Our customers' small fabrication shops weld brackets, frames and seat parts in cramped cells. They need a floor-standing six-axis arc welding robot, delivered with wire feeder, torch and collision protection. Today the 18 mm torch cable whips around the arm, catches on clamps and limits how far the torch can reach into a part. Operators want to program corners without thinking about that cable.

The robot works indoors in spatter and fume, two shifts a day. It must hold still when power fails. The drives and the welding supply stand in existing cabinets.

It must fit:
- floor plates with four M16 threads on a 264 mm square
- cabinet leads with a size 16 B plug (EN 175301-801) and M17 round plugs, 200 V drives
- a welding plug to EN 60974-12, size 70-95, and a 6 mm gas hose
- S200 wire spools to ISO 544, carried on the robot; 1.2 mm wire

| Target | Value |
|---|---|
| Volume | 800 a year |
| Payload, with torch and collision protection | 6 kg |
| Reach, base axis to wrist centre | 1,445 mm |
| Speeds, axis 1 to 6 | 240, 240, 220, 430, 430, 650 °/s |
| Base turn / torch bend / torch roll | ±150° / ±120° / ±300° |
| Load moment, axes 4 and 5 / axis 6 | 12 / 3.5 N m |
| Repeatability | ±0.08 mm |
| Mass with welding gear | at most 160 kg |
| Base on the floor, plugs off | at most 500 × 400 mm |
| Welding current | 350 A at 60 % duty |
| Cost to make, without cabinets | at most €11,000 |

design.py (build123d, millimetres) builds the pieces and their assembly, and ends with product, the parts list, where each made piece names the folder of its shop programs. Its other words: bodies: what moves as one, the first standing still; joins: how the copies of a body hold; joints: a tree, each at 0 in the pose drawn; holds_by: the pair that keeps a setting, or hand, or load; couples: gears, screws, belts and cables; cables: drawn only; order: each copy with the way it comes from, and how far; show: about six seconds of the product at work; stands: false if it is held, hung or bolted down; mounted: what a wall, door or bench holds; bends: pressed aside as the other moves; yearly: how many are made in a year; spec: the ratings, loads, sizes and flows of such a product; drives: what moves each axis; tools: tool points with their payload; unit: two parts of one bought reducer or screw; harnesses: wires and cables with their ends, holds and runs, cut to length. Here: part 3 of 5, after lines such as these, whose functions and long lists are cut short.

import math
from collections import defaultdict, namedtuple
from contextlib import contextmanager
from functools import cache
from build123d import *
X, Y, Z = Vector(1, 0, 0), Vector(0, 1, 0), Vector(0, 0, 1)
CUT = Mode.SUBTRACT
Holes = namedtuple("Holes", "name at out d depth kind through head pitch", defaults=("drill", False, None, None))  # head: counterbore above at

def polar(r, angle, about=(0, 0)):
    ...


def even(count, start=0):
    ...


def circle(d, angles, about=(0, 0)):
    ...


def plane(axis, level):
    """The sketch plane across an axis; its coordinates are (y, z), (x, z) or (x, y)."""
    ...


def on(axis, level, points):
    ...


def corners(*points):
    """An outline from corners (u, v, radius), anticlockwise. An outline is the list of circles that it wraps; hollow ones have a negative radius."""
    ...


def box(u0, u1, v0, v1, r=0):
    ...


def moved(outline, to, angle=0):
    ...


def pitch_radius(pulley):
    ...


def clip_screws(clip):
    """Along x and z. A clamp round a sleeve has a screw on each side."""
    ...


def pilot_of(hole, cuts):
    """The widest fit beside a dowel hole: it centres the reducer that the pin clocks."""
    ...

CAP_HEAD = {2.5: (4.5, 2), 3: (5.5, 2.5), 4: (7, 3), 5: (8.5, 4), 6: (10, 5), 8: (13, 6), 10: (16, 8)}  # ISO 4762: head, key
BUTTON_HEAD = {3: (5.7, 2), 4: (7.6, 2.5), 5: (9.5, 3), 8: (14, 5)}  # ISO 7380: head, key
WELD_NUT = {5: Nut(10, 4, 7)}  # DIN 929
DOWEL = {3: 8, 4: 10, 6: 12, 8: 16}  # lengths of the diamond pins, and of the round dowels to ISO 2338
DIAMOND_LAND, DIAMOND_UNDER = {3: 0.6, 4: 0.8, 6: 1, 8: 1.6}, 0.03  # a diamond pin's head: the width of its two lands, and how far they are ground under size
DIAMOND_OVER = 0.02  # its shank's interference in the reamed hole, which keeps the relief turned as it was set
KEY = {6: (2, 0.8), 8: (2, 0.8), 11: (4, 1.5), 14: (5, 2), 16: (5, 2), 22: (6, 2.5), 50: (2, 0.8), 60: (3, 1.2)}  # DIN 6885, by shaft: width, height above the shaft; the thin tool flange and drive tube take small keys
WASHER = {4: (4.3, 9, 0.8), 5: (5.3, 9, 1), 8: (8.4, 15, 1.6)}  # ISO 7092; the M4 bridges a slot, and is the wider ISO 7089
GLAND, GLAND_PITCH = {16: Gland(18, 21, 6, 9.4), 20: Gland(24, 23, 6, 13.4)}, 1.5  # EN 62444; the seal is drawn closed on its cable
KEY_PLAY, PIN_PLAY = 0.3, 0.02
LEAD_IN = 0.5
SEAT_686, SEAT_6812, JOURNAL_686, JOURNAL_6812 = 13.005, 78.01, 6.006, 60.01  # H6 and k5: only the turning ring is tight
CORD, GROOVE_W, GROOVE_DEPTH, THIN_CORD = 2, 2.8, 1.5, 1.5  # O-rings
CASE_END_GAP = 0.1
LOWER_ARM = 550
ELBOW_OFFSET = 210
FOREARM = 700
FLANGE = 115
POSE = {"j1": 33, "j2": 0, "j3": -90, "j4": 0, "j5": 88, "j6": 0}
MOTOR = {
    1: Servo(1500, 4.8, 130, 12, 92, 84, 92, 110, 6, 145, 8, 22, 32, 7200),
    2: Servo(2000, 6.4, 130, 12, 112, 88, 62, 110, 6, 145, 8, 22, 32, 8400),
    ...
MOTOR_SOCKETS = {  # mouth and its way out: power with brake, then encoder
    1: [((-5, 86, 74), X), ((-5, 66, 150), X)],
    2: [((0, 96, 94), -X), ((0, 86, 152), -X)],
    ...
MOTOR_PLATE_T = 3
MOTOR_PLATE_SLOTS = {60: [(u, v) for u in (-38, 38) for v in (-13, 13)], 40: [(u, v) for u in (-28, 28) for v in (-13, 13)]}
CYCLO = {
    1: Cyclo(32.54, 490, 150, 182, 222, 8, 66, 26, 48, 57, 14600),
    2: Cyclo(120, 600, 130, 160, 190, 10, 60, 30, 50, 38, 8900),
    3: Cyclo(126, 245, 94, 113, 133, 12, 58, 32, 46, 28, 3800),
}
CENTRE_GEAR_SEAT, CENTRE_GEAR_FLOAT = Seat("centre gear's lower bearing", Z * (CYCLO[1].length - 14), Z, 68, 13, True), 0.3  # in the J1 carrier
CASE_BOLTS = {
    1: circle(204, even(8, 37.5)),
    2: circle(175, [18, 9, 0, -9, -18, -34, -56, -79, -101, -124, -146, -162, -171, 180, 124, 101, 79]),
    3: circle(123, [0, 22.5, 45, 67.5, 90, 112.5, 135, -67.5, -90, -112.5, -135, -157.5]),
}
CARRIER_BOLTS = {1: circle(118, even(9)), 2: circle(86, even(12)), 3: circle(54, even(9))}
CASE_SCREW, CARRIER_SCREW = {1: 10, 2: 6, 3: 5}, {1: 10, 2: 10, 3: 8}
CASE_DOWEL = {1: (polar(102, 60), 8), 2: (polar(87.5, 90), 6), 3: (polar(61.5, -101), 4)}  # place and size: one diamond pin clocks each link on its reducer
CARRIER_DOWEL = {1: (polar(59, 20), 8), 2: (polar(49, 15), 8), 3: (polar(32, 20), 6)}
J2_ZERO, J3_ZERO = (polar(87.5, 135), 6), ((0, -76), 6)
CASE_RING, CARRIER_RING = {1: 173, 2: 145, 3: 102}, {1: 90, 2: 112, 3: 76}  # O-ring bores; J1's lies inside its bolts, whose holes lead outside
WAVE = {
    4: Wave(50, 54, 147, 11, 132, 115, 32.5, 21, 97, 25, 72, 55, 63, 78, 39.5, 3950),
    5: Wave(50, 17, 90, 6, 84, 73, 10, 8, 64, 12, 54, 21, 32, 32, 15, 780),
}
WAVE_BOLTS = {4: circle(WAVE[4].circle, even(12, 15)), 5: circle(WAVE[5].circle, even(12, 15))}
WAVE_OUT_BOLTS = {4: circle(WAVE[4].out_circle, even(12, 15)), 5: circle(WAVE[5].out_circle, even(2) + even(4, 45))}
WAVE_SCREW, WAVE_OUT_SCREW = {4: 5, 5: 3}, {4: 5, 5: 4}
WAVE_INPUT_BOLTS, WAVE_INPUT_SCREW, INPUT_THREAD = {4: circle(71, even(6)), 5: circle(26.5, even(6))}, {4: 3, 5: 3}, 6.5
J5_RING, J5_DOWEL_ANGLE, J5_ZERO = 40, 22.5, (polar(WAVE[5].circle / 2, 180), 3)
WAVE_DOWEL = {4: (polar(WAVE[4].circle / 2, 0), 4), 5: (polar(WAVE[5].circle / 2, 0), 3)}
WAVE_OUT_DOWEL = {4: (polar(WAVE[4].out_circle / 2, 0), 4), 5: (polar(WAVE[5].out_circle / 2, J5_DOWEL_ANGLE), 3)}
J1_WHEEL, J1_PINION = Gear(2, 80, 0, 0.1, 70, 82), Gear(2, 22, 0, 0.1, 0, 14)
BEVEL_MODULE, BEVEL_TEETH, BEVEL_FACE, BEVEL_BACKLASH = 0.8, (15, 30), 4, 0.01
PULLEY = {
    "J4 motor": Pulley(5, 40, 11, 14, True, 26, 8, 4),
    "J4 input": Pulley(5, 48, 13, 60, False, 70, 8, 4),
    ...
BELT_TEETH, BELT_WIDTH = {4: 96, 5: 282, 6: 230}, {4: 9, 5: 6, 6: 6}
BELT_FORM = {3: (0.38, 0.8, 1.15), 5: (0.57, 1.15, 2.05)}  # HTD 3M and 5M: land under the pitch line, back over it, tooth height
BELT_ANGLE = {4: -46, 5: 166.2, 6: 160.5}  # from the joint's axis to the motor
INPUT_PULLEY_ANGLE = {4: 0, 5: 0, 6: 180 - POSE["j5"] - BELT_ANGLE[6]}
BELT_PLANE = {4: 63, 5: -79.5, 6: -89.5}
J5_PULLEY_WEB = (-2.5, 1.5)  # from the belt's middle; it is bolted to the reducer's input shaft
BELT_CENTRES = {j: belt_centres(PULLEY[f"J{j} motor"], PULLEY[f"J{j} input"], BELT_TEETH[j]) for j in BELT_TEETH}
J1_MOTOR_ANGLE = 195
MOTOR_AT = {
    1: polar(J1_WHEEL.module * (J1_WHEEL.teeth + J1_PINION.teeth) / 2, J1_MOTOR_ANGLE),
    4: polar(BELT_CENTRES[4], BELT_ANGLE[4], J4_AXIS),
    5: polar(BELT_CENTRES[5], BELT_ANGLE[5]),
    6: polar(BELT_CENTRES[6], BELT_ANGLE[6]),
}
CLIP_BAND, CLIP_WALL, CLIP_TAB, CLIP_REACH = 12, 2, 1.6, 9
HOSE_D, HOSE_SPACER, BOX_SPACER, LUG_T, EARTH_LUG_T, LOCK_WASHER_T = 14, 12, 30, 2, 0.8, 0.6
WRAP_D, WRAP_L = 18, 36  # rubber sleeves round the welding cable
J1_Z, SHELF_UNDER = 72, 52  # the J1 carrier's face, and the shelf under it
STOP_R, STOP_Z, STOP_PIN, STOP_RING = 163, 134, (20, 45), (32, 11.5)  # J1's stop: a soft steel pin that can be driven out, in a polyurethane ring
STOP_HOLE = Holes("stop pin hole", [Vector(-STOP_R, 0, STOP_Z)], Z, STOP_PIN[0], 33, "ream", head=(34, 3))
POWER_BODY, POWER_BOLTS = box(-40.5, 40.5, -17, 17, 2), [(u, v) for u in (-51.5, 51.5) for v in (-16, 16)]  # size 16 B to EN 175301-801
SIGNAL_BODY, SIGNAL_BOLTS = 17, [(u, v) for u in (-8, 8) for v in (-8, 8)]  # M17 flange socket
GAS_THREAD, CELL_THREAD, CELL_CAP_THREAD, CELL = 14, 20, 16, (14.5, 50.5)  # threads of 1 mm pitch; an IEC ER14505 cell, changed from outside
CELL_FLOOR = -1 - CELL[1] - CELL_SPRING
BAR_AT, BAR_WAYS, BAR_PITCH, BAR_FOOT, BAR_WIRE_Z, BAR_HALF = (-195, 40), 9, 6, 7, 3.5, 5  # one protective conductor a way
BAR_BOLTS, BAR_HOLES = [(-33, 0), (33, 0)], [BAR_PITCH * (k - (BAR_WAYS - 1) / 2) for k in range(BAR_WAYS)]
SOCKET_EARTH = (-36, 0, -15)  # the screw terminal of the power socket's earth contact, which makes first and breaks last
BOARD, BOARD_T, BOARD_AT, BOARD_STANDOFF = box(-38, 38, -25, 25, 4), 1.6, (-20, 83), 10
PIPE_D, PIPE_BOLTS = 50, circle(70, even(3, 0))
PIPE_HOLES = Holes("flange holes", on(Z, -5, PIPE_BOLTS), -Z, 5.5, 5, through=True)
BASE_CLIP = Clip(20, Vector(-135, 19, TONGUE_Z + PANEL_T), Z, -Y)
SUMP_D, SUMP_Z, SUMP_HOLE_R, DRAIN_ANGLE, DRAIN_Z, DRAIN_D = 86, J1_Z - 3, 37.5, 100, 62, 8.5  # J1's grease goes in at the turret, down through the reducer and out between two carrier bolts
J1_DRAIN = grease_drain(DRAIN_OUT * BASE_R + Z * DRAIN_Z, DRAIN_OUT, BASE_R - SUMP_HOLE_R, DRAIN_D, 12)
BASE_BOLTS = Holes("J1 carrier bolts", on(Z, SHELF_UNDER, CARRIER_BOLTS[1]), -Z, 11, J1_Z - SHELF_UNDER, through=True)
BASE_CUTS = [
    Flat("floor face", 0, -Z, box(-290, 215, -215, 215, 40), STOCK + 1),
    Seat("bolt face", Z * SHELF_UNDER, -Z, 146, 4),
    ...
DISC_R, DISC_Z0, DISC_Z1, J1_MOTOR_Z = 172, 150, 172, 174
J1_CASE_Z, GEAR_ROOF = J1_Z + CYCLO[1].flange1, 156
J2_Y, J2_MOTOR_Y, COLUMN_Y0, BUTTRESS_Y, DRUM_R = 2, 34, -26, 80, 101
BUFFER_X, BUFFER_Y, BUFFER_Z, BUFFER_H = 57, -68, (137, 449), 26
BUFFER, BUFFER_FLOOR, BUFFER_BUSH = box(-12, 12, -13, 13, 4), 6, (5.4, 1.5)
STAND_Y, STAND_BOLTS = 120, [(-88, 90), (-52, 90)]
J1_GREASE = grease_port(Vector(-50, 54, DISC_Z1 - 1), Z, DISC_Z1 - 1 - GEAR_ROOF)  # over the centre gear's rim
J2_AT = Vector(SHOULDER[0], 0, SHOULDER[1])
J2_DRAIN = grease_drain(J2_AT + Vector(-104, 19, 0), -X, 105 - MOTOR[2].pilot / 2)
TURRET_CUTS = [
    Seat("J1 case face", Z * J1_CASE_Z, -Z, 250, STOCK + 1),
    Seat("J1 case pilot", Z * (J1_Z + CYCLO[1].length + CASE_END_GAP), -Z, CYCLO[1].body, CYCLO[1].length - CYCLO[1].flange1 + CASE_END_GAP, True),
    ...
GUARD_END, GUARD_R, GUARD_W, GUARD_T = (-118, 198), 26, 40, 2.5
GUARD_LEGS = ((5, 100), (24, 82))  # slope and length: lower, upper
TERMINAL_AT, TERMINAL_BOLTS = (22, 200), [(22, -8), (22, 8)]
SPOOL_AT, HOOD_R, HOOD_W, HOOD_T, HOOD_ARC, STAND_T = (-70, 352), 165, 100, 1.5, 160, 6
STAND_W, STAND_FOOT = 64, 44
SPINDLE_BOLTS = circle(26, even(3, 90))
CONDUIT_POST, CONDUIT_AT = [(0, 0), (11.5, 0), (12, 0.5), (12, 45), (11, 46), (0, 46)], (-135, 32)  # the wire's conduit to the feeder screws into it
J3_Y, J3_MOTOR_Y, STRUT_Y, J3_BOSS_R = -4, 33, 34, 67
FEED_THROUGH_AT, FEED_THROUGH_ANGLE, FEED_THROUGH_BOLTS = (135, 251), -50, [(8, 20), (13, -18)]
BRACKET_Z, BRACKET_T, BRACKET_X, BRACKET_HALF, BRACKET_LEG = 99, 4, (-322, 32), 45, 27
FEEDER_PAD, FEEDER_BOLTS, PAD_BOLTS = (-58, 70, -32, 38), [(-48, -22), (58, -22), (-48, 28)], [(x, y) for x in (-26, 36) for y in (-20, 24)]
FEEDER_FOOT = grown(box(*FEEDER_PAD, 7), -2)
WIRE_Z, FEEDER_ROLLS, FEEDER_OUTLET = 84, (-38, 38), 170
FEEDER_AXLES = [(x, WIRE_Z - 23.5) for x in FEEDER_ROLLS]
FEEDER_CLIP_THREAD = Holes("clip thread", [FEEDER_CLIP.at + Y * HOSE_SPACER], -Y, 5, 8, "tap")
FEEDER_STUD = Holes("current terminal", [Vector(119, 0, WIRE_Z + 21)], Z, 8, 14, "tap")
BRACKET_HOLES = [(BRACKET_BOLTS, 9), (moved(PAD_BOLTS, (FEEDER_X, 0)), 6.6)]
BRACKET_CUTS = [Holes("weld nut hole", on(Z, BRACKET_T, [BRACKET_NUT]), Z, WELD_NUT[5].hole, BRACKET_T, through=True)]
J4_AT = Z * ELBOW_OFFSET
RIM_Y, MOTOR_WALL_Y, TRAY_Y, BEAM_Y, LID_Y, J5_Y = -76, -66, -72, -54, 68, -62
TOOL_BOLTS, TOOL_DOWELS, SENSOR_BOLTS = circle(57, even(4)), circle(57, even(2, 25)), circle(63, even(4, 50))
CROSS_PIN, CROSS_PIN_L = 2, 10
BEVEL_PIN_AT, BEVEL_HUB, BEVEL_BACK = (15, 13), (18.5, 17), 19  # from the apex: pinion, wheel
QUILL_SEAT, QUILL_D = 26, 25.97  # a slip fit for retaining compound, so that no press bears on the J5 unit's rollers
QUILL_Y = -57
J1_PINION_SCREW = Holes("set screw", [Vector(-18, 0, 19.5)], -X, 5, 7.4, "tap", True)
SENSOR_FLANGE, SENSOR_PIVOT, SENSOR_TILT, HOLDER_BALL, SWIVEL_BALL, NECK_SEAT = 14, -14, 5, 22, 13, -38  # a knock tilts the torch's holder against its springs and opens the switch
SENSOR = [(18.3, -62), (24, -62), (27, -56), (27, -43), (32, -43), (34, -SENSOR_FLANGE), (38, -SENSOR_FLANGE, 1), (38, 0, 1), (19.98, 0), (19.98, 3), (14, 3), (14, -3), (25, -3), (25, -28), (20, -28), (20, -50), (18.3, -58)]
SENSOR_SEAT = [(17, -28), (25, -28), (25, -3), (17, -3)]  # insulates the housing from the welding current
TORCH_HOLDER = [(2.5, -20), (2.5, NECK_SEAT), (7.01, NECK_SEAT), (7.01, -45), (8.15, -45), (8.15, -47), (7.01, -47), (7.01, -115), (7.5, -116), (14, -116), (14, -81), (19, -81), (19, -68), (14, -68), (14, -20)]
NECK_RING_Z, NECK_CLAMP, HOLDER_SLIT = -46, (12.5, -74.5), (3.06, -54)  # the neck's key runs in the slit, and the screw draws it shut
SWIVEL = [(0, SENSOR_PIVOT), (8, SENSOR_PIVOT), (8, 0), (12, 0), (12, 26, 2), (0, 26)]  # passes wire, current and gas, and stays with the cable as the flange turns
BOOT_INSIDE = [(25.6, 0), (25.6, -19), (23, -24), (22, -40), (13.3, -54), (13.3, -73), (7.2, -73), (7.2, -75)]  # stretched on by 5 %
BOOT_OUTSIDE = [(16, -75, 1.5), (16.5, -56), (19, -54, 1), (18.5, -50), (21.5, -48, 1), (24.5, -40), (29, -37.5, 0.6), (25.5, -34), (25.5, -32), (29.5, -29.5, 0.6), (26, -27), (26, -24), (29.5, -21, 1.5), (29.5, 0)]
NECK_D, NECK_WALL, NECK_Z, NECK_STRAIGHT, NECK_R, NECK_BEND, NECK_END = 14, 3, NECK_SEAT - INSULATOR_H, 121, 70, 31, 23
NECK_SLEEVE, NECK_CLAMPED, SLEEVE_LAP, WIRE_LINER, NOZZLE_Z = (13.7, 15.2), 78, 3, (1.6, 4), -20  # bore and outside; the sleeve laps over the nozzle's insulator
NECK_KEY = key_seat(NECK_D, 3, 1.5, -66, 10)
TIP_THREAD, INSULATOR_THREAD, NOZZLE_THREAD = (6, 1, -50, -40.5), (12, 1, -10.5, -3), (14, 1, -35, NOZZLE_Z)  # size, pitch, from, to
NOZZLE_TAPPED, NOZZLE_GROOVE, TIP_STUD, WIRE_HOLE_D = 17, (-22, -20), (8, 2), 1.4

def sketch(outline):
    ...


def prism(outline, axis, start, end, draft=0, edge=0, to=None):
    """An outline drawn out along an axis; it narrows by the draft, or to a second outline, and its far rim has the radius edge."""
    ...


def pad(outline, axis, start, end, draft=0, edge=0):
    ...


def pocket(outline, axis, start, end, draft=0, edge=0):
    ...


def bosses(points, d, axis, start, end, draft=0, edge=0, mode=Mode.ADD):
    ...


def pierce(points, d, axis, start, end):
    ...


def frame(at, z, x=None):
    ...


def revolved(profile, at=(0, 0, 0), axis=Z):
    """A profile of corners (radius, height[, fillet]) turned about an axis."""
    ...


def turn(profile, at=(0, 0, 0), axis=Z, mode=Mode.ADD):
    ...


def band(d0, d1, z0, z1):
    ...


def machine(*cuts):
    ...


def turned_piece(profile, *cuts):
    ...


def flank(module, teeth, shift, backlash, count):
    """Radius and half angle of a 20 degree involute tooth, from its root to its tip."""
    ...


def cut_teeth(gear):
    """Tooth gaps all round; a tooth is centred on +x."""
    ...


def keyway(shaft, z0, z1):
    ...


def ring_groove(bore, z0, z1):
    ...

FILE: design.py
def make_cable_guard():
    """A strap bent round the welding cable's plug."""
    (low, low_length), (high, high_length) = GUARD_LEGS
    with BuildPart() as guard:
        section = Rot(0, 0, high + 90) * (Plane.XZ * sketch(box(GUARD_R, GUARD_R + GUARD_T, 0, GUARD_W)))
        revolve(section, Axis.Z, 180 + low - high)
        pad(moved(box(0, low_length, -GUARD_R - GUARD_T, -GUARD_R), (0, 0), low), Z, 0, GUARD_W)
        pad(moved(box(0, high_length, GUARD_R, GUARD_R + GUARD_T), (0, 0), high), Z, 0, GUARD_W)
    return guard.part


def stand_outline(bottom):
    return corners((-STAND_W / 2, bottom, 0), (STAND_W / 2, bottom, 0), (STAND_W / 2, -110, 60), (70, 0, 40), (HOOD_R + 2, 16, 0))[:-1] + [
        (*polar(HOOD_R - 3, 8), 5), (0, 0, HOOD_R + 1.9), (*polar(HOOD_R - 3, 172), 5)] + corners((-HOOD_R - 2, 16, 0), (-70, 0, 40), (-STAND_W / 2, -110, 60), (-STAND_W / 2, bottom, 0))[1:-1]


def make_spool_stand():
    """About the spool's axis: the hood's side wall on a leg, with a foot bent toward +z."""
    floor = J1_MOTOR_Z - SPOOL_AT[1]
    with BuildPart() as stand:
        pad(stand_outline(floor + 2 * STAND_T), Z, 0, STAND_T)
        section = plane(Y, floor + 2 * STAND_T) * sketch(box(-STAND_W / 2, STAND_W / 2, 0, STAND_T))
        revolve(section, Axis((0, floor + 2 * STAND_T, 2 * STAND_T), -X), 90)
        pad(box(-STAND_W / 2, STAND_W / 2, 2 * STAND_T, STAND_FOOT), Y, floor, floor + STAND_T)
        pierce([(x - SPOOL_AT[0], STAND_Y - y) for x, y in STAND_BOLTS], 9, Y, floor, floor + STAND_T)
        pierce([*SPINDLE_BOLTS, CONDUIT_AT], 6.6, Z, 0, STAND_T)
    return stand.part


def make_spool_hood():
    with BuildPart() as hood:
        section = Rot(0, 0, 90 - HOOD_ARC / 2) * (Plane.XZ * sketch(box(HOOD_R - HOOD_T, HOOD_R, -HOOD_W, 0)))
        revolve(section, Axis.Z, HOOD_ARC)
    return hood.part


def make_feeder_bracket():
    t, half, leg = BRACKET_T, BRACKET_HALF, BRACKET_T - BRACKET_LEG
    with BuildPart() as bracket:
        pad(corners((-half, leg, 0), (t - half, leg, 0), (t - half, 0, t), (half - t, 0, t), (half - t, leg, 0), (half, leg, 0), (half, t, 2 * t), (-half, t, 2 * t)), X, *BRACKET_X)
        for points, d in BRACKET_HOLES:
            pierce(points, d, Z, 0, t)
        machine(*BRACKET_CUTS)
    return bracket.part


def neck_tube(bore, d, start=0, beyond=0):
    with BuildPart() as neck:
        with BuildLine(Plane.XZ) as path:
            Line((0, -start), (0, -NECK_STRAIGHT))
            bend = JernArc((0, -NECK_STRAIGHT), (0, -1), NECK_R, -NECK_BEND)
            Line(bend @ 1, bend @ 1 + (bend % 1) * (NECK_END + beyond))
        with BuildSketch(Plane.XY.offset(-start)):
            Circle(d / 2)
            Circle(bore / 2, mode=CUT)
        sweep(path=path.wire())
    return neck.part


def bent_neck():
    with BuildPart() as neck:
        add(neck_tube(NECK_D - 2 * NECK_WALL, NECK_D))
        chamfer([face.outer_wire().edge() for face in neck.faces().filter_by(GeomType.PLANE)], LEAD_IN)
    return neck.part


def make_swan_neck():
    with BuildPart() as neck:
        add(bent_neck())
        machine(NECK_KEY)
    return neck.part


def neck_sleeve():
    return neck_tube(*NECK_SLEEVE, NECK_CLAMPED, SLEEVE_LAP)


def wire_liner():
    """From the swivel to the contact tip; its nipple lies under the holder's shoulder, and gas passes its flats."""
    with BuildPart() as liner:
        add(neck_tube(*WIRE_LINER, -10.5, -TIP_THREAD[2] - TIP_STUD[0]))
        add(revolved(band(3, 6, -9, -0.8)) & prism(box(-4, 4, -1.2, 1.2), Z, -9, 0))
    return liner.part


def make_boot():
    return turned_piece(BOOT_INSIDE + BOOT_OUTSIDE)


def make_buffer():
    with BuildPart() as buffer:
        pad(BUFFER, Z, 0, BUFFER_H, 1, 2.5)
        turn([(0, 0), (4.2, 0), (4.3, BUFFER_FLOOR), (6.5, BUFFER_FLOOR), (6.8, BUFFER_H), (0, BUFFER_H)], mode=CUT)
    return buffer.part


# ================================================================ bought pieces


@cache
def screw(kind, d, length):
    with BuildPart() as piece:
        tip = min(0.12 * d, 0.6)
        shank = [(0, -length), (d / 2 - tip, -length), (d / 2, tip - length), (d / 2, 0)]
        if kind == "ISO4762":
            (head, key), top = CAP_HEAD[d], d
            turn(shank + [(head / 2, 0), (head / 2, 0.9 * d), (0.45 * head, d), (0, d)])
        elif kind == "ISO7380":
            (head, key), top = BUTTON_HEAD[d], 0.55 * d
            turn(shank + [(head / 2, 0), (head / 2, 0.15 * top), (0.45 * head, 0.4 * top), (0.21 * head, top), (0, top)])
        else:
            key, top = d / 2, 0
            turn(shank + [(0, 0)])
        with BuildSketch(Plane.XY.offset(top)):
            RegularPolygon(key / 2, 6, major_radius=False)
        extrude(amount=-(0.55 * top or 0.39 * length), mode=CUT)
    return piece.part


@cache
def plain_ring(bore, d, width):
    return turned_piece(band(bore, d, 0, width))


def weld_nut(d):
    """The sheet lies under z = 0, round the nut's pilot."""
    with BuildPart() as nut:
        with BuildSketch():
            RegularPolygon(WELD_NUT[d].flats / 2, 6, major_radius=False)
        extrude(amount=WELD_NUT[d].high)
        turn(band(0, WELD_NUT[d].hole - 0.1, -0.7, 0))
        pierce([(0, 0)], d, Z, -1, d)
    return nut.part


def collar_bush(length, collar):
    """For an M6 screw; the collar lies on z = 0."""
    return turned_piece([(3.15, -length), (4, -length), (4, 0), (6.25, 0), (6.25, collar), (3.15, collar)])


@cache
def o_ring(bore, cord=CORD):
    with BuildPart() as ring:
        Torus((bore + cord) / 2, cord / 2)
    return ring.part


def parallel_key(width, length):
    with BuildPart() as key:
        pad([(end * (length - width) / 2, 0, width / 2) for end in (-1, 1)], Z, 0, width)
    return key.part


@cache
def bearing_ring(bore, d, width, outer):
    # the rolling elements and their shields are drawn as part of the outer ring
    r, land = bore / 2 + 0.16 * (d - bore), d / 2 - 0.15 * (d - bore)
    floor, half, play = r - 0.06 * (d - bore), 0.2 * width, 0.03 * outer
    raceway = [(r + play, width / 2 + half - play), (floor + play, width / 2 + half - play), (floor + play, width / 2 - half + play), (r + play, width / 2 - half + play)]
    if not outer:
        return turned_piece([(bore / 2, 0), (r, 0), *raceway[::-1], (r, width), (bore / 2, width)])
    return turned_piece([(r + play, 0.3), (land, 0.3), (land, 0), (d / 2, 0), (d / 2, width), (land, width), (land, width - 0.3), (r + play, width - 0.3), *raceway])


def diamond_pin(d):
    """The round shank stands on z = 0. The head bears along y only, and is relieved along x."""
    shank, r, length, half = (d + DIAMOND_OVER) / 2, (d - DIAMOND_UNDER) / 2, DOWEL[d], DIAMOND_LAND[d] / 2
    with BuildPart() as pin:
        turn([(0, 0), (shank - 0.3, 0), (shank, 0.3), (shank, length / 2), (r, length / 2), (r, length - 1), (r - LEAD_IN, length), (0, length)])
        turn(band(d - 0.4, d + 1, length / 2 - 0.5, length / 2 + 0.5), mode=CUT)  # grinding undercut
        with BuildSketch(Plane.XY.offset(length / 2)):
            point = math.sqrt(r**2 - half**2) + half * math.tan(math.radians(60))
            waist = point * math.tan(math.radians(30))
            Circle(d)
            Polygon((waist, 0), (0, point), (-waist, 0), (0, -point), mode=CUT)
        extrude(amount=length / 2, mode=CUT)
    return pin.part


def spring_pin():
    """One end lies on z = 0, and the slot faces -y."""
    r = CROSS_PIN / 2
    with BuildPart() as pin:
        turn([(r - 0.4, -CROSS_PIN_L), (r - 0.2, -CROSS_PIN_L), (r, 0.45 - CROSS_PIN_L), (r, -0.45), (r - 0.2, 0), (r - 0.4, 0)])
        pocket(box(-0.12, 0.12, -CROSS_PIN, 0), Z, -CROSS_PIN_L, 0)
    return pin.part


def shaft_seal(shaft, d, width):
    """Rim and lip are drawn as moulded, into their seat and shaft."""
    r, out, t = shaft / 2 - 0.2, d / 2 + 0.15, min(1.5, width / 4, (d - shaft) / 8)
    return turned_piece([(r + 1, 0), (out, 0), (out, width), (out - t, width), (out - t, t), (r + 1 + t, t), (r + 1 + t, width - 1), (r + 1, width - 1), (r, width - 2), (r, width - 2.5)])


@cache
def p_clip(d, ears=1):
    """Origin under the screw; the cable runs along y."""
    centre = (d / 2 + CLIP_REACH, d / 2 + CLIP_WALL)
    with BuildPart() as clip:
        bosses([centre], d + 2 * CLIP_WALL - 0.2, Y, -CLIP_BAND / 2, CLIP_BAND / 2)
        pad(corners((-5.5, -5.5, 5), (centre[0], -5.5, 0), (centre[0], 5.5, 0), (-5.5, 5.5, 5)), Z, 0, CLIP_TAB)
        pierce([centre], d, Y, -CLIP_BAND, CLIP_BAND)
        pierce([(0, 0)], 5.3, Z, 0, CLIP_TAB)
        if ears == 2:
            mirror(about=Plane.YZ.offset(centre[0]))
    return clip.part


def servo_rooms(m):
    """Diameter, start and end of the stator, the brake and the encoder."""
    return (0.76 * m.side, m.flange + 4, m.body - 8), (m.cap_d - 6, m.body, m.body + 0.5 * m.cap), (m.cap_d - 6, m.body + 0.6 * m.cap, m.body + m.cap - 3)


def servo_housing(j):
    """Flange face on z = 0, shaft toward -z."""
    m, half = MOTOR[j], MOTOR[j].side / 2
    bolts, (stator, brake, encoder) = circle(m.circle, even(4, 45)), servo_rooms(m)
    with BuildPart() as housing:
        pad(box(-half, half, -half, half, 0.1 * m.side), Z, 0, m.body, edge=1.5)
        relief = CAP_HEAD[m.screw][0] / 2 + 1.5
        for angle in even(4):  # corners, cut back for the screws
            pocket(moved(box(bolts[0][0] - relief, m.side, bolts[0][1] - relief, m.side, relief), (0, 0), angle), Z, m.flange, m.body)
            for v in (-0.17 * m.side, 0.17 * m.side):  # flutes
                pocket(moved(box(half - 1, half + 1, v - 0.03 * m.side, v + 0.03 * m.side), (0, 0), angle), Z, m.flange, m.body - 0.12 * m.side)
        bosses([(0, 0)], m.cap_d, Z, m.body, m.body + m.cap, edge=0.07 * m.cap_d)
        turn([(0, -m.pilot_h), (m.pilot / 2 - 0.5, -m.pilot_h), (m.pilot / 2 - 0.01, 0.5 - m.pilot_h), (m.pilot / 2 - 0.01, 0), (0, 0)])
        for (x, y, z), out in MOTOR_SOCKETS[j]:
            if j <= 2:  # angled round sockets
                pad(moved(box(-12, 12, -12, 12, 4), (x - 20 * out.X, z)), Y, 0.3 * m.cap_d, y)
                turn([(0, -34), (9, -34), (9, -36), (13.5, -36, 2), (13.5, -6), (11, -6), (11, 0), (0, 0)], (x, y, z), out)
            elif j <= 4:  # the same, smaller: these motors stand in the open too
                pad(moved(box(-7, 7, -7, 7, 2), (x - 15 * out.X, z - 15 * out.Z)), Y, 0.2 * m.cap_d, y)
                turn([(0, -24), (9.5, -24, 2), (9.5, -5), (7, -5), (7, 0), (0, 0)], (x, y, z), out)
            else:
                add(frame((x, y, z), out) * prism(box(-8, 8, -6, 6, 1.5), Z, -4, 0))
        pierce(bolts, m.screw + 1 if j <= 3 else m.screw, Z, 0, m.flange)
        turn(band(0, *stator), mode=CUT)
        turn(band(0, brake[0], brake[1], encoder[2]), mode=CUT)
        turn(band(0, m.shaft + 3.06, -m.pilot_h, m.body), mode=CUT)
        if j <= 3:
            ring_groove(m.pilot + 2, 0, GROOVE_DEPTH)
    return housing.part


def servo_stator(j):
    d, z0, z1 = servo_rooms(MOTOR[j])[0]
    r = 0.28 * d + 0.5
    return turned_piece([(r + 1, z0, 2), (d / 2 - 2, z0, 2), (d / 2 - 2, z0 + 7), (d / 2, z0 + 7), (d / 2, z1 - 7), (d / 2 - 2, z1 - 7), (d / 2 - 2, z1, 2), (r + 1, z1, 2), (r, z1 - 7), (r, z0 + 7)])


def servo_brake(j):
    d, z0, z1 = servo_rooms(MOTOR[j])[1]
    with BuildPart() as brake:
        turn(band(MOTOR[j].shaft + 5, d, z0, z1))
        turn(band(0, 0.8 * d + 1, z0 + 2.8, z0 + 6.2), mode=CUT)
    return brake.part


def servo_encoder(j):
    d, z0, z1 = servo_rooms(MOTOR[j])[2]
    return turned_piece([(d / 2 - 3, z0), (d / 2, z0), (d / 2, z1), (0, z1), (0, z1 - 4), (d / 2 - 3, z1 - 4)])


def servo_rotor(j):
    """Shaft with magnets, brake disc and code disc."""
    m = MOTOR[j]
    stator, brake, encoder = servo_rooms(m)
    with BuildPart() as rotor:
        turn([(0, -m.shaft_l), (m.shaft / 2 - 0.5, -m.shaft_l), (m.shaft / 2, 0.5 - m.shaft_l), (m.shaft / 2, -m.pilot_h - 2), (m.shaft / 2 + 1.5, -m.pilot_h - 2), (m.shaft / 2 + 1.5, encoder[1] + 3), (0, encoder[1] + 3)])
        turn(band(0, 0.56 * stator[0], stator[1] + 7, stator[2] - 7))
        turn(band(0, 0.8 * brake[0], brake[1] + 3, brake[1] + 6))
        turn(band(0, 0.7 * encoder[0], encoder[1] + 3, encoder[1] + 4.5))
        width, high = KEY[m.shaft]
        pad([(0, 5 - m.shaft_l, width / 2), (0, -m.pilot_h - 8, width / 2)], X, 0, m.shaft / 2 + high)
    return rotor.part


def encoder_cap():
    r = MOTOR[4].cap_d / 2 - 2
    with BuildPart() as cap:
        turn([(r - 4, 0), (r, 0), (r, 4, 1.5), (r - 4, 4)])
        for angle in even(3, 20):
            pad(moved(box(0, r - 2, -2, 2), (0, 0), angle), Z, 0, 3)
        bosses([(0, 0)], 10, Z, 0, 4)
    return cap.part


def case_threads(j):
    c = CYCLO[j]
    return Holes("case threads", on(Z, c.flange1, CASE_BOLTS[j]), Z, CASE_SCREW[j], c.flange1 - c.flange0, "tap", True)


def carrier_threads(j):
    return Holes("carrier threads", on(Z, 0, CARRIER_BOLTS[j]), -Z, CARRIER_SCREW[j], 19, "tap")


def cyclo_case(j):
    """The carrier's face lies on z = 0. The pin ring stands between the two main bearings."""
    c = CYCLO[j]
    r, body = c.hub / 2 + 0.05, c.body / 2 - 0.01
    with BuildPart() as case:
        turn([(r, c.case0), (body, c.case0), (body, c.flange0), (c.od / 2, c.flange0, 1), (c.od / 2, c.flange1, 1), (body, c.flange1), (body, c.length - 0.5), (body - 0.5, c.length), (r, c.length),
              (r, c.flange1 - 2), (r - 6, c.flange1 - 2), (r - 6, c.flange0), (r, c.flange0)])
        if j == 2:  # pad for the name plate
            pad(box(c.od / 2 - 6, c.od / 2 + 3, -30, 16, 2), Z, c.flange0 + 1, c.flange1 - 1)
        if j > 1:  # end shield with grease holes
            turn(band(0, 2 * r + 2, c.length - 0.9, c.length))
            pierce(circle(0.65 * c.hub, even(6)), 0.2 * c.hub, Z, c.length - 1, c.length)
        pierce(CASE_BOLTS[j], CASE_SCREW[j] + (j == 1), Z, c.flange0, c.flange1)
        for at, d in [CASE_DOWEL[j]] + [J2_ZERO] * (j == 2):
            pierce([at], d + PIN_PLAY, Z, c.flange0, c.flange1)
        ring_groove(CASE_RING[j], c.length + CASE_END_GAP - GROOVE_DEPTH, c.length)
    return case.part


def cyclo_carrier(j):
    # cranks, planets and cycloid discs are drawn as one body with it
    c = CYCLO[j]
    r = c.hub / 2 - 0.01
    with BuildPart() as carrier:
        turn([(c.bore / 2, 0), (r - 0.5, 0), (r, 0.5), (r, c.flange0 - 0.05), (r - 6, c.flange0 - 0.05), (r - 6, c.flange1 - 1.95), (r, c.flange1 - 1.95), (r, c.length - 1), (c.bore / 2, c.length - 1)])
        if j == 1:
            machine(CENTRE_GEAR_SEAT)
            pierce(circle(SUMP_D - 5, even(6)), 6, Z, 0, c.length)  # grease passes along its cranks
        else:
            turn(band(c.bore / 2 + 0.06, c.bore + 2, 16.05, c.length - 14.05))  # the input gear's bearing
        machine(carrier_threads(j))
        at, d = CARRIER_DOWEL[j]
        pierce([at], d + PIN_PLAY, Z, 0, DOWEL[d] / 2 + 1)
        ring_groove(CARRIER_RING[j], 0, GROOVE_DEPTH)
    return carrier.part


def centre_gear():
    """It comes loose with the reducer. Its upper bearing, in the turret, keeps it down in the carrier."""
    r, foot = CENTRE_GEAR_SEAT.d / 2 - 0.03, CENTRE_GEAR_SEAT.at.Z + CENTRE_GEAR_FLOAT
    with BuildPart() as gear:
        turn([(27, foot), (r - LEAD_IN, foot), (r, foot + LEAD_IN), (r, J1_WHEEL.z0), (27, J1_WHEEL.z0)])
        turn(band(54, J1_WHEEL.module * (J1_WHEEL.teeth + 2), J1_WHEEL.z0, J1_WHEEL.z1))
        turn([(27, J1_WHEEL.z1), (32, J1_WHEEL.z1), (32, J1_WHEEL.z1 + 1), (JOURNAL_6812 / 2, J1_WHEEL.z1 + 1), (JOURNAL_6812 / 2, J1_WHEEL.z1 + 10.5, 0.5), (27, J1_WHEEL.z1 + 10.5)])  # for its second bearing
        cut_teeth(J1_WHEEL)
    return gear.part


def input_gear(j):
    """The reducer's input shaft, with a keyed socket for the motor; its teeth are not drawn."""
    c, shaft = CYCLO[j], MOTOR[j].shaft
    with BuildPart() as gear:
        turn([(shaft / 2 + 0.5, -22), (c.bore / 2 - 0.03, -22), (c.bore / 2 - 0.03, 16), (c.bore / 4, 16), (c.bore / 4, c.length - 14), (c.bore / 2 - 0.03, c.length - 14), (c.bore / 2 - 0.03, c.length - 2), (0, c.length - 2), (0, 2), (shaft / 2, 2), (shaft / 2, -21.5)])
        keyway(shaft, -22, 2)
    return gear.part


def wave_output_threads(j):
    return Holes("output threads", on(Z, WAVE[j].out_z, WAVE_OUT_BOLTS[j]), Z, WAVE_OUT_SCREW[j], 8.5, "tap")

def wave_housing(j):
    """The flange seats on z = 0 and the output looks along +z; J5's flange lies on the input side."""
    w = WAVE[j]
    flange = (0, w.flange) if j == 4 else (-w.flange, 0)
    with BuildPart() as housing:
        turn([(w.shaft / 2 + 0.03, -w.back), (w.body / 2 - 0.01, -w.back, 0.8), (w.body / 2 - 0.01, w.front, 0.8), (w.out_d / 2 + 0.03, w.front), (w.out_d / 2 + 0.03, 0), (w.shaft / 2 + 0.03, 0)])
        turn(band(w.body - 2, w.od, *flange))
        pierce(WAVE_BOLTS[j], WAVE_SCREW[j] + 0.5, Z, *flange)
        for at, d in [WAVE_DOWEL[j]] + [J5_ZERO] * (j == 5):
            pierce([at], d + PIN_PLAY, Z, *flange)
    return housing.part


def wave_output(j):
    # the flexspline and the rollers are not drawn
    w = WAVE[j]
    with BuildPart() as output:
        turn([(w.bore / 2, 0.05), (w.out_d / 2 - 0.01, 0.05), (w.out_d / 2 - 0.01, w.out_z, 0.5), (w.bore / 2, w.out_z)])
        if j == 5:
            turn(band(0, QUILL_SEAT, QUILL_Y - 3 - J5_Y, w.out_z), mode=CUT)
            ring_groove(J5_RING, w.out_z - GROOVE_DEPTH, w.out_z)
        machine(wave_output_threads(j))
        at, d = WAVE_OUT_DOWEL[j]
        pierce([at], d + PIN_PLAY, Z, w.out_z, w.out_z - DOWEL[d] / 2 - 1)
    return output.part


def wave_input(j):
    w = WAVE[j]
    with BuildPart() as shaft:
        turn(band(w.bore, w.shaft, -w.hub_z, -0.5))
        turn(band(w.bore, w.hub, -w.hub_z, -w.back - 0.1))
        pierce(WAVE_INPUT_BOLTS[j], WAVE_INPUT_SCREW[j], Z, -w.hub_z, INPUT_THREAD - w.hub_z)
    return shaft.part


def pulley_screw_z(p):
    return p.face / 2 + p.flanged + p.hub / 2 if p.hub > 5 else 0


def pulley(name):
    """The belt's middle lies on z = 0, the hub toward +z, a groove on +x."""
    p = PULLEY[name]
    land, _, tooth = BELT_FORM[p.pitch]
    r, groove = pitch_radius(p) - land, 0.33 * p.pitch
    with BuildPart() as wheel:
        turn(band(0, 2 * r, -p.face / 2, p.face / 2))
        with PolarLocations(0, p.teeth):
            pocket([(r - tooth - 0.15 + groove, 0, groove), (r + 1, 0, groove + 0.25)], Z, -p.face / 2, p.face / 2)
        if p.flanged:
            turn(band(0, 2 * r + 5, p.face / 2, p.face / 2 + 1))
            turn(band(0, 2 * r + 5, -p.face / 2 - 1, -p.face / 2))
        if p.hub:
            turn(band(0, p.hub_d, p.face / 2, p.face / 2 + p.flanged + p.hub))
        pierce([(0, 0)], p.bore, Z, -20, 20)
        if p.screw:
            keyway(p.bore, -20, 20)
            pierce([(0, pulley_screw_z(p))], p.screw, X, 0, p.hub_d / 2 + 0.1 if p.hub > 5 else r + 1)
        else:
            pierce([(0, 0)], WAVE[5].hub + 0.02, Z, J5_PULLEY_WEB[0], -20)
            pierce([(0, 0)], WAVE[5].hub + 1, Z, J5_PULLEY_WEB[1], 20)
            pierce(WAVE_INPUT_BOLTS[5], 3.4, Z, -20, 20)
    return wheel.part


def belt_point(j, s, out):
    """The point s along the pitch line, clockwise from a tooth, and out beyond it."""
    r0, r1, centres = pitch_radius(PULLEY[f"J{j} input"]), pitch_radius(PULLEY[f"J{j} motor"]), BELT_CENTRES[j]
    lean = math.acos((r0 - r1) / centres)
    run = centres * math.sin(lean)
    s = (s + (lean - math.radians(INPUT_PULLEY_ANGLE[j])) * r0) % (BELT_TEETH[j] * PULLEY[f"J{j} input"].pitch)
    if s < run:
        x, r, angle, along = 0, r0, lean, s
    elif s < 2 * run + 2 * lean * r1:
        wrapped = min(s - run, 2 * lean * r1)
        x, r, angle, along = centres, r1, lean - wrapped / r1, s - run - wrapped
    else:
        x, r, angle, along = 0, r0, -lean - (s - 2 * run - 2 * lean * r1) / r0, 0
    return x + (r + out) * math.cos(angle) + along * math.sin(angle), (r + out) * math.sin(angle) - along * math.cos(angle)


def belt_phase(j):
    """The angle of a tooth that lies in the motor's pulley."""
    u, v = max(belt_point(j, k * PULLEY[f"J{j} input"].pitch, 0) for k in range(BELT_TEETH[j]))
    return math.degrees(math.atan2(v, u - BELT_CENTRES[j]))


def belt(j):
    driven, driver, half = PULLEY[f"J{j} input"], PULLEY[f"J{j} motor"], BELT_WIDTH[j] / 2
    land, back, tooth = BELT_FORM[driven.pitch]
    form = [(-0.3, 0.03 - land), (-0.12, -land - tooth), (0.12, -land - tooth), (0.3, 0.03 - land)]
    inside = Wire.make_polygon([belt_point(j, (k + u) * driven.pitch, out) for k in range(BELT_TEETH[j]) for u, out in form])
    outside = sketch([(0, 0, pitch_radius(driven) + back), (BELT_CENTRES[j], 0, pitch_radius(driver) + back)]).outer_wire()
    with BuildPart() as loop:
        extrude(Pos(0, 0, -half) * Face(outside, [inside]), 2 * half, dir=Z, clean=False)
    return loop.part


def bevel_gear(k):
    """Pinion (0) or wheel (1): the cone's apex at the origin, the hub toward +z, a tooth on +x."""
    teeth, cone = BEVEL_TEETH[k], math.atan2(BEVEL_TEETH[k], BEVEL_TEETH[1 - k])
    reach, virtual = BEVEL_MODULE * math.hypot(*BEVEL_TEETH) / 2, teeth / math.cos(cone)
    floor, hub = ((11, 11), (0, 14))[k]

    def spot(along, above):
        return along * math.sin(cone) + above * math.cos(cone), along * math.cos(cone) - above * math.sin(cone)

    side = [(spot(reach, r - BEVEL_MODULE * virtual / 2), a / math.cos(cone)) for r, a in flank(BEVEL_MODULE, virtual, 0, BEVEL_BACKLASH, 4)]
    rim = [Vector(*polar(r / z, middle + way * a), 1) for middle in even(teeth) for way in (-1, 1) for (r, z), a in side[::-way]]
    toe, heel = spot(reach - BEVEL_FACE, -1.2), spot(reach, -1.6)
    with BuildPart() as gear:
        turn([(0, toe[1]), toe, spot(reach - BEVEL_FACE, 1), spot(reach, 1.2), heel, (0, heel[1])])
        add(Solid.make_loft([Wire.make_polygon([p * z for p in rim]) for z in (2, 15)], ruled=True), mode=Mode.INTERSECT)
        turn([(0, heel[1] - 0.1), (4, heel[1] - 0.1), (hub / 2, heel[1] + 0.6), (hub / 2, BEVEL_HUB[k]), (4, BEVEL_HUB[k]), (4, BEVEL_BACK), (0, BEVEL_BACK)])
        pierce([(0, 0)], 6, Z, floor, BEVEL_BACK)
        pierce([(0, BEVEL_PIN_AT[k])], CROSS_PIN, X, -hub, hub)
    return gear.part


def power_socket():
    with BuildPart() as socket:
        pad(box(-56.5, 56.5, -21.5, 21.5, 4), Z, 0, 4)
        pad(box(-46.5, 46.5, -21, 21, 4), Z, 4, 28, edge=1)
        pad(POWER_BODY, Z, 0, -10)
        pad(moved(box(-4, 4, -6, 6, 1), SOCKET_EARTH[:2]), Z, -10, SOCKET_EARTH[2])
        pocket(POWER_BODY, Z, 28, 10)
        bosses([(u, v) for u in range(-27, 28, 6) for v in range(-9, 10, 6)], 2.5, Z, 10, 20)
        for end in (-1, 1):  # for the hood's levers
            bosses([(0, 16)], 5, X, end * 46, end * 47.5)
        pierce(POWER_BOLTS, 4.5, Z, 0, 4)
    return socket.part


def earth_bar():
    # its clamping screws are drawn as one body with it
    with BuildPart() as bar:
        pad(box(BAR_BOLTS[0][0] - 5, BAR_BOLTS[1][0] + 5, -BAR_HALF, BAR_HALF), Z, 0, BAR_FOOT)
        pad(box(BAR_HOLES[0] - 3.5, BAR_HOLES[-1] + 3.5, -BAR_HALF, BAR_HALF), Z, BAR_FOOT, 10)
        bosses([(u, 0) for u in BAR_HOLES], 5, Z, 10, 13, edge=1)
        pierce([(u, BAR_WIRE_Z) for u in BAR_HOLES], 4.3, Y, -BAR_HALF, BAR_HALF)
        pierce(BAR_BOLTS, 5.3, Z, 0, BAR_FOOT)
    return bar.part


def cable_gland(size):
    """Body and cap nut; the shoulder lies on z = 0."""
    g = GLAND[size]
    with BuildPart() as gland:
        turn([(0, -g.stud), (size / 2 - 0.8, -g.stud), (size / 2, 0.8 - g.stud), (size / 2, g.high, 2.5), (0, g.high)])
        for start, end in ((0, 4), (8, g.high - 4)):
            with BuildSketch(Plane.XY.offset(start)):
                RegularPolygon(g.flats / 2, 6, major_radius=False, rotation=30)
            extrude(amount=end - start)
        pierce([(0, 0)], g.cable, Z, 0, g.high)
        pierce([(0, 0)], size - 4.5, Z, -g.stud, g.high - 10)
    return gland.part


def round_socket(outer, inner, pin):
    with BuildPart() as socket:
        pad(box(-10.8, 10.8, -10.8, 10.8, 2), Z, 0, 2)
        turn([(0, -10), (SIGNAL_BODY / 2, -10), (SIGNAL_BODY / 2, 18), (6.5, 18), (6.5, 8), (0, 8)])
        bosses(circle(9, even(outer)) + circle(4.5, even(inner)) + [(0, 0)], pin, Z, 8, 14)
        pierce(SIGNAL_BOLTS, 2.7, Z, 0, 2)
    return socket.part


def gas_union():
    with BuildPart() as union:
        with BuildSketch():
            RegularPolygon(8.5, 6, major_radius=False, rotation=30)
        extrude(amount=8)
        turn([(0, -18), (6, -18), (6, -8), (GAS_THREAD / 2, -8), (GAS_THREAD / 2, 8), (6, 8), (6, 13), (0, 13)])
        pierce([(0, 0)], 4, Z, -18, 13)
    return union.part


def battery_holder():
    # the strip from the cap to its tag is not drawn
    r, floor = CELL[0] / 2 + 0.15, CELL_FLOOR
    return turned_piece([(0, floor - 2), (9, floor - 2), (9, -7), (CELL_THREAD / 2, -7), (CELL_THREAD / 2, 0), (12, 0), (12, 4), (CELL_CAP_THREAD / 2, 4), (CELL_CAP_THREAD / 2, -2), (r, -2), (r, floor), (0, floor)])


def battery_cap():
    with BuildPart() as cap:
        turn([(0, -2), (4, -2), (4, -4.5), (CELL_CAP_THREAD / 2, -4.5), (CELL_CAP_THREAD / 2, 0), (11, 0), (11, 9, 1.5), (0, 9)])
        pierce(circle(23, even(12)), 3, Z, 1, 9)
    return cap.part


def spool_knob():
    with BuildPart() as knob:
        turn([(0, -20), (4.4, -20), (5, -19.4), (5, 0), (31.5, 0), (31.5, 18, 4), (0, 18)])
        pierce(circle(70, even(7)), 16, Z, 4, 18)
    return knob.part


def standoff():
    with BuildPart() as post:
        with BuildSketch():
            RegularPolygon(2.75, 6, major_radius=False)
            Circle(1.5, mode=CUT)
        extrude(amount=BOARD_STANDOFF)
    return post.part


def weld_terminal():
    """Insulated block with the bayonet socket for the welding supply's cable: EN 60974-12, 13 mm pin."""
    with BuildPart() as block:
        pad(box(-12, 29, -15, 15, 5), Z, 0, 5)
        pad(box(-14, 14, -16, 16, 4), Z, 0, 36, edge=3)
        turn([(0, 10), (10, 10), (10, 34), (13, 38), (13, 150, 6), (0, 150)], (0, 0, 23), -X)
        pierce([(-130, 0)], 13, Z, 14, 40)
        pierce(TERMINAL_BOLTS, 5.5, Z, 0, 5)
    return block.part


def feed_through_terminal():
    with BuildPart() as block:
        for at in FEED_THROUGH_BOLTS:
            pad([(*at, 7), (0, 0, 12)], Z, 0, 5)
        pad(box(-13, 16, -13, 13, 9), Z, 0, 34, edge=5)
        bosses([(0, 0)], 20, Z, 0, -57, edge=2)
        pierce(FEED_THROUGH_BOLTS, 5.5, Z, 0, 5)
    return block.part


def ball(r, mode=Mode.ADD):
    add(Pos(0, 0, SENSOR_PIVOT) * Solid.make_sphere(r), mode=mode)


def torch_swivel():
    with BuildPart() as swivel:
        turn(SWIVEL)
        ball(SWIVEL_BALL)
        pierce([(0, 0)], 5, Z, -30, 30)
    return swivel.part


def sensor_seat():
    with BuildPart() as seat:
        turn(SENSOR_SEAT)
        ball(HOLDER_BALL + 0.03, CUT)
    return seat.part


def torch_holder():
    # its springs and the three balls that reseat it are not drawn
    slit, top = HOLDER_SLIT
    with BuildPart() as holder:
        ball(HOLDER_BALL)
        pierce([(0, 0)], 50, Z, SENSOR_PIVOT + 6, 20)
        turn(TORCH_HOLDER)
        ball(SWIVEL_BALL + 0.03, CUT)
        pierce([(0, 0)], 5, Z, NECK_SEAT, 0)
        pocket(box(0, 20, -slit / 2, slit / 2), Z, -120, top)
        for d, start, end in ((5, 0, -20), (5.3, 0, 5), (9, 5, 20)):
            pierce([NECK_CLAMP], d, Y, start, end)
    return holder.part


def collision_sensor():
    with BuildPart() as sensor:
        turn(SENSOR)
        pad(moved(box(26, 38, -6, 6, 2), (0, 0), 20), Z, -SENSOR_FLANGE, -43)  # switch
        pierce(SENSOR_BOLTS, 5.5, Z, 0, -SENSOR_FLANGE)
        pierce(SENSOR_BOLTS, 9.5, Z, -SENSOR_FLANGE, -44)
        pierce(TOOL_DOWELS[:1], 4 + PIN_PLAY, Z, 0, -6)
    return sensor.part


def feeder_frame():
    """Origin under the foot; the wire runs along +x."""
    with BuildPart() as body:
        pad(FEEDER_FOOT, Z, 0, 6)
        pad(box(-86, 82, 4, 96, 8), Y, 20, -12, edge=2)
        pocket(box(-72, 68, 28, 108, 12), Y, -13, 8)
        pocket(box(-72, 68, 10, 22, 4), Y, -13, -9)
        pad(box(-30, 62, 2, 74, 24), Y, 20, 50, edge=4)  # gearbox
        bosses([(24, 36)], 66, Y, 50, 150, edge=6)  # motor
        pad(box(62, 100, 10, 38, 3), Y, 14, 44)  # gas valve and socket
        turn([(1, 84), (8, 84), (8, 100), (5, 102), (5, 112), (7, 112), (7, 126, 2), (1, 126)], Z * WIRE_Z, -X)  # wire inlet
        for x, top in ((-78, 156), (76, 160)):  # pressure knobs
            turn([(0, 88), (4, 88), (4, top - 34), (12, top - 34, 1), (12, top, 3), (0, top)], (x, 4, 0))
        pierce(FEEDER_BOLTS, 6.6, Z, 0, 6)
        pierce(FEEDER_AXLES, 12, Y, 7, 19)
        pierce([(0, WIRE_Z)], 12, X, 67, 83)
    return body.part


def feeder_rolls():
    with BuildPart() as rolls:
        pad(corners((-68, 88, 5), (-52, 36, 8), (48, 36, 8), (64, 88, 5), (62, 124, 10), (8, 128, 6), (0, 108, 2), (-8, 128, 6), (-64, 122, 10)), Y, 8, 4)
        for x in FEEDER_ROLLS:
            turn([(0, -4), (23, -4), (23, -1), (21, 0), (23, 1), (23, 8, 1), (15, 8), (15, 5), (8, 5), (8, 16, 2), (0, 16)], (x, 0, WIRE_Z - 23.5), -Y)
            turn([(0, -4), (17, -4), (17, 6), (5, 6), (5, 15, 1), (0, 15)], (x, 0, WIRE_Z + 17.5), -Y)
            pad(moved(corners((0, -16, 8), (27, 20, 5), (-27, 20, 5)), (x, WIRE_Z + 17.5)), Y, -5, -11, edge=1)  # pressure arm
        bosses(FEEDER_AXLES, 12.02, Y, 8, 18)
        turn([(0, -4), (14, -4), (14, 3), (6, 3), (6, 12, 1), (0, 12)], (0, 0, 46), -Y)
        pad(box(-8, 8, WIRE_Z - 12, WIRE_Z + 13, 2), Y, 5, -12)  # wire guide
        machine(FEEDER_CLIP_THREAD)
    return rolls.part


def feeder_outlet():
    with BuildPart() as outlet:
        turn([(0, 68), (6.01, 68), (6.01, 82), (13, 82), (13, 98), (19, 98, 2), (19, 140, 2), (15, 142), (15, FEEDER_OUTLET, 3), (0, FEEDER_OUTLET)], Z * WIRE_Z, X)
        pad(box(106, 132, -11, 11, 3), Z, WIRE_Z, WIRE_Z + 21)
        machine(FEEDER_STUD)
    return outlet.part


# ================================================================ places and order of assembly

TURRET = Rot(0, 0, -90)
BASE = TURRET * Rot(0, 0, -POSE["j1"])
ARM = TURRET * Pos(J2_AT)
ELBOW = ARM * Pos(0, 0, LOWER_ARM)
FORE = ELBOW * Pos(FOREARM, 0, ELBOW_OFFSET)
WRIST = FORE * Rot(0, POSE["j5"] - 90, 0)
TOOL = WRIST * Pos(0, 0, -FLANGE)
FLIP = Rot(180, 0, 0)

PLACES, BODIES, JOINS, BENCHES = defaultdict(list), defaultdict(list), [], [[]]
SCREW_NAMES = {"ISO4762": "Cap screw", "ISO7380": "Button screw", "ISO4026": "Set screw"}
SCREWS = {}  # class 12.9 at the reducers; all in metal are set with medium threadlocker


def spot(place, point=(0, 0, 0)):
    return [round(v, 4) for v in (place * Pos(Vector(point))).position]


def way(place, direction=Z):
    return [round(v, 6) for v in (place * Pos(Vector(direction))).position - place.position]


def up(z):
    return Pos(0, 0, z)


def side(y, at=(0, 0)):
    """A place on the plane across y, looking to the robot's right."""
    return plane(Y, y).location * Pos(*at)


def copy_of(piece, body, place):
    PLACES[piece].append(place)
    BODIES[body].append(f"{piece}-{len(PLACES[piece])}")
    return BODIES[body][-1]


def step(names, place, travel, along=Z, **more):
    """The copies come in along an axis of place; from its other end if travel is negative."""
    motion = {"from": way(place, along * math.copysign(1, travel)), "travel": abs(travel)} if travel else {}
    BENCHES[-1].append({"put": names, **motion, **more})


def put(piece, body, place, travel=0, join=None, **more):
    name = copy_of(piece, body, place)
    step([name], place, travel, **more)
    if join:
        JOINS.append([name, *join])
    return name


def put_unit(parts, travel):
    names = [copy_of(*part) for part in parts]
    step(names, parts[0][2], travel)
    return names


@contextmanager
def bench(name, place=None, travel=0):
    """A group that is built aside; without a place it waits for a later step."""
    BENCHES.append([])
    yield
    steps = BENCHES.pop()
    BENCHES[-1].append({"group": name, "steps": steps})
    if place:
        step(["@" + name], place, travel)


def fasten(body, place, points, d, length, kind="ISO4762", travel=0):
    """Screws whose heads bear on the xy plane of place."""
    piece = f"{SCREW_NAMES[kind]} M{d}x{length}"
    SCREWS[piece] = {"bought": f"{kind} M{d}x{length}", "finish": "blackened steel"}
    names = [copy_of(piece, body, place * Pos(*p)) for p in points]
    step(names, place, travel or length + 5)
    return names


def bolt(body, link, holes, d, length, kind="ISO4762", washers=False):
    place = frame(holes.at[0], holes.out)
    points = [tuple(Plane(place).to_local_coords(p)) for p in holes.at]
    fasten(body, put_washers(body, link * place, points, d) if washers else link * place, points, d, length, kind)


def set_screw(body, place, z, tip, d, length, out=X):
    fasten(body, place * frame(out * (tip + length) + Z * z, out), [(0, 0)], d, length, "ISO4026")


def put_clip(body, link, clip, spacer=0):
    """Returns the hold that the clip gives a harness."""
    place = link * frame(clip.at, clip.out, clip.toward)
    if spacer:
        put(f"Clip spacer {spacer} mm", body, place * up(-spacer), 5)
    name, middle = put(f"Cable clip {clip.d} mm", body, place, 10), (clip.d / 2 + CLIP_REACH, clip.sleeve or 0, clip.d / 2 + CLIP_WALL)
    if clip.sleeve is not None:
        name = put("Cable sleeve", body, place * frame(middle, Y) * up(-WRAP_L / 2), WRAP_L + 2, (name, "clamp"))
    fasten(body, place * up(CLIP_TAB), [(0, 0), (2 * middle[0], 0)][:len(clip_screws(clip))], 5, {0: 6 if clip is BASE_CLIP else 10, HOSE_SPACER: 20, BOX_SPACER: 40}[spacer])
    return {"by": name, "at": spot(place, middle), "along": way(place, Y)}


def put_gland(body, link, holes):
    """Returns the hold that its seal gives a harness."""
    place = link * frame(holes.at[0], holes.out)
    return {"by": put(f"Cable gland M{holes.d}", body, place, 12), "at": spot(place, Z * (GLAND[holes.d].high - 5)), "along": way(place)}


def put_nuts(sheet, body, place, points, d=5):
    for p in points:
        put(f"Weld nut M{d}", body, place * Pos(*p) * FLIP, 5, (f"{sheet}-1", "weld"))


def put_plug(body, link, port, sunk=0):
    put(f"Grease plug M{port.d}", body, link * frame(port.at[0], port.out) * up(-sunk), 15)


def put_bearing(size, outer_body, inner_body, place, travel, shaft=None):
    """shaft: where the inner ring is pressed on; the others lie between a shoulder and a gear."""
    _, inner = put_unit([(f"{size} outer ring", outer_body, place), (f"{size} inner ring", inner_body, place)], travel)
    if shaft:
        JOINS.append([inner, f"{shaft}-1", "press"])


def put_dowels(piece, body, link, cuts):
    for holes in [cut for cut in cuts if cut.name.startswith("dowel hole")]:
        for at in holes.at:
            put(f"Dowel {holes.d} mm", body, link * frame(at, holes.out) * up(-holes.depth), DOWEL[holes.d], (f"{piece}-1", "press"))


def put_diamond_pins(piece, body, link, cuts):
    """Each is set with its relief toward the pilot: the pilot alone centres the reducer, and the pin only clocks it."""
    for hole in [cut for cut in cuts if cut.name == "dowel hole"]:
        (at,), out = hole.at, hole.out
        radial = out.cross(at - pilot_of(hole, cuts).at).cross(out)
        put(f"Diamond pin {hole.d} mm", body, link * frame(at, out, radial) * up(-hole.depth), DOWEL[hole.d], (f"{piece}-1", "press"))


def slip_on(piece, body, place, seat):
    """Rubber that is pushed along the torch's neck and stretched onto its seat."""
    put(piece, body, place, join=(seat, "press"))
    BENCHES[-1][-1]["along"] = "Swan neck-1"


def put_key(shaft, body, place, seat):
    (_, z0, r), (_, z1, _) = seat.outline
    put(f"Parallel key {2 * r:g} mm", body, place * frame((seat.level, 0, (z0 + z1) / 2), X, Z), 5, (f"{shaft}-1", "press"))


def put_pin(shaft, body, place, hole):
    put("Spring pin", body, place * frame(Z * hole.at[0].Z, X, Z) * up(CROSS_PIN_L / 2), 16, (f"{shaft}-1", "press"))


def put_washers(body, place, points, d, travel=25):
    """Returns the place on top of them."""
    step([copy_of(f"Washer M{d}", body, place * Pos(*p)) for p in points], place, travel)
    return place * up(WASHER[d][2])


def put_motor(j, body, place, rotor, travel):
    parts = [(f"J{j} motor {part}", body, place) for part in ("housing", "stator", "brake", "encoder")] + [(f"J{j} motor rotor", f"j{j} rotor", rotor)]
    put_unit(parts + [("J4 motor end cap", body, place * up(MOTOR[4].body + MOTOR[4].cap))] * (j == 4), travel)


def put_main_motor(j, body, place, angle, length):
    m, rotor = MOTOR[j], place * Rot(0, 0, angle)
    with bench(f"J{j} motor", place, 60):
        put_motor(j, body, place, rotor, 0)
        put(f"O-ring {m.pilot + 2} mm", body, place * up(GROOVE_DEPTH - CORD / 2), -40)
        if j == 1:
            pinion = rotor * up(-m.shaft_l - 1)
            put("J1 pinion", "j1 rotor", pinion, -30)
            set_screw("j1 rotor", pinion, J1_PINION_SCREW.at[0].Z, m.shaft / 2, 5, 6, -X)
    fasten(body, place * up(m.flange), circle(m.circle, even(4, 45)), m.screw, length)


def put_cyclo(j, case_body, carrier_body, place, travel):
    with bench(f"J{j} reducer", place, travel):
        put_unit([(f"J{j} reducer case", case_body, place), (f"J{j} reducer carrier", carrier_body, place)] + [(f"J{j} reducer input gear", f"j{j} rotor", place)] * (j > 1), 0)
        put(f"O-ring {CASE_RING[j]} mm", case_body, place * up(CYCLO[j].length + CASE_END_GAP - GROOVE_DEPTH + CORD / 2), 25)
        put(f"O-ring {CARRIER_RING[j]} mm", carrier_body, place * up(GROOVE_DEPTH - CORD / 2), -30)
        if j == 1:
            with bench("centre gear", place, 20):  # the gear stands alone on the press's table while it takes its bearing
                put("J1 reducer centre gear", "j1 gear", place * Rot(0, 0, J1_MOTOR_ANGLE))
                put_bearing("Bearing 6812", case_body, "j1 gear", place * up(J1_WHEEL.z1 + 1), 15, "J1 reducer centre gear")


def wave_parts(j, body, output_body, place):
    return [(f"J{j} reducer housing", body, place), (f"J{j} reducer output", output_body, place), (f"J{j} reducer input shaft", f"j{j} input", place * Rot(0, 0, BELT_ANGLE[j] * (1 if j == 4 else -1)))]


def put_pulley(name, body, place, travel, length=4):
    """The key drives it, and a set screw on the key keeps it in place."""
    p = PULLEY[name]
    put(f"{name} pulley", body, place, travel)
    set_screw(body, place, pulley_screw_z(p), p.bore / 2 + KEY[p.bore][1], p.screw, length)


def put_belt_motor(j, body, plate, turned=0):
    """The motor's plate slides in its slots to tension the belt."""
    m, wheel = MOTOR[j], BELT_AT[j] * Pos(BELT_CENTRES[j], 0, 0) * Rot(0, 0, belt_phase(j))
    put("Large motor plate" if m.side == 60 else "Small motor plate", body, plate, 20)
    fasten(body, put_washers(body, plate * up(MOTOR_PLATE_T), MOTOR_PLATE_SLOTS[m.side], 4, 10), MOTOR_PLATE_SLOTS[m.side], 4, 12)
    place = plate * FLIP * Rot(0, 0, turned)
    put_motor(j, body, place, wheel * up(-(wheel.position - plate.position).length) * FLIP, 170 if j > 4 else 60)
    fasten(body, plate * up(MOTOR_PLATE_T), circle(m.circle, even(4, 45)), m.screw, 10)
    put_pulley(f"J{j} motor", f"j{j} rotor", wheel * FLIP if j == 6 else wheel, -25 if j == 6 else 25, length=3 if j == 6 else 4)
    return place


BELT_AT = {4: ELBOW * frame(J4_AT + X * BELT_PLANE[4], -X, Vector(0, *polar(1, BELT_ANGLE[4]))), **{j: FORE * side(BELT_PLANE[j]) * Rot(0, 0, BELT_ANGLE[j]) for j in (5, 6)}}
MOTOR_PLACE = {1: TURRET * Pos(*MOTOR_AT[1], J1_MOTOR_Z), 2: ARM * frame(Y * J2_MOTOR_Y, Y), 3: ELBOW * frame(Y * J3_MOTOR_Y, Y, -X)}
HOLDS, WRIST_HOLDS, HOSE_HOLDS = {}, {}, {}

# J1. The robot is built on a stand that is open under the base
put("Base", "base", BASE)
put_diamond_pins("Base", "base", BASE, BASE_CUTS)
put("Stop pin", "base", BASE * Pos(-STOP_R, 0, STOP_Z - STOP_HOLE.depth), 50, ("Base-1", "press"))
put("Stop ring", "base", BASE * Pos(STOP_HOLE.at[0]), 20, ("Stop pin-1", "press"))
with bench("turret", TURRET, 120):
    put("Turret", "turret", TURRET)
    put_diamond_pins("Turret", "turret", TURRET, TURRET_CUTS)
    put("J1 pipe seal", "turret", TURRET * up(GEAR_ROOF + 14.5) * FLIP, 60, ("Turret-1", "press"))
    put_cyclo(1, "turret", "base", TURRET * up(J1_Z), -60)
    fasten("turret", TURRET * up(J1_Z + CYCLO[1].flange0) * FLIP, [(u, -v) for u, v in CASE_BOLTS[1]], 10, 35)
PLACES["J1 reducer carrier"] = [BASE * up(J1_Z)]
bolt("base", BASE, BASE_BOLTS, 10, 35)
put(f"O-ring {PIPE_D} mm", "base", BASE * up(SHELF_UNDER + GROOVE_DEPTH - CORD / 2), -20)
put("Cable pipe", "base", BASE * up(SHELF_UNDER), -180)
bolt("base", BASE * up(SHELF_UNDER), PIPE_HOLES, 5, 12)
put_plug("base", BASE, J1_DRAIN[1], 2)
put_plug("turret", TURRET, J1_GREASE)
put_plug("turret", TURRET, J2_DRAIN[1], 3)

# J2
put_cyclo(2, "lower arm", "turret", ARM * side(J2_Y), 60)
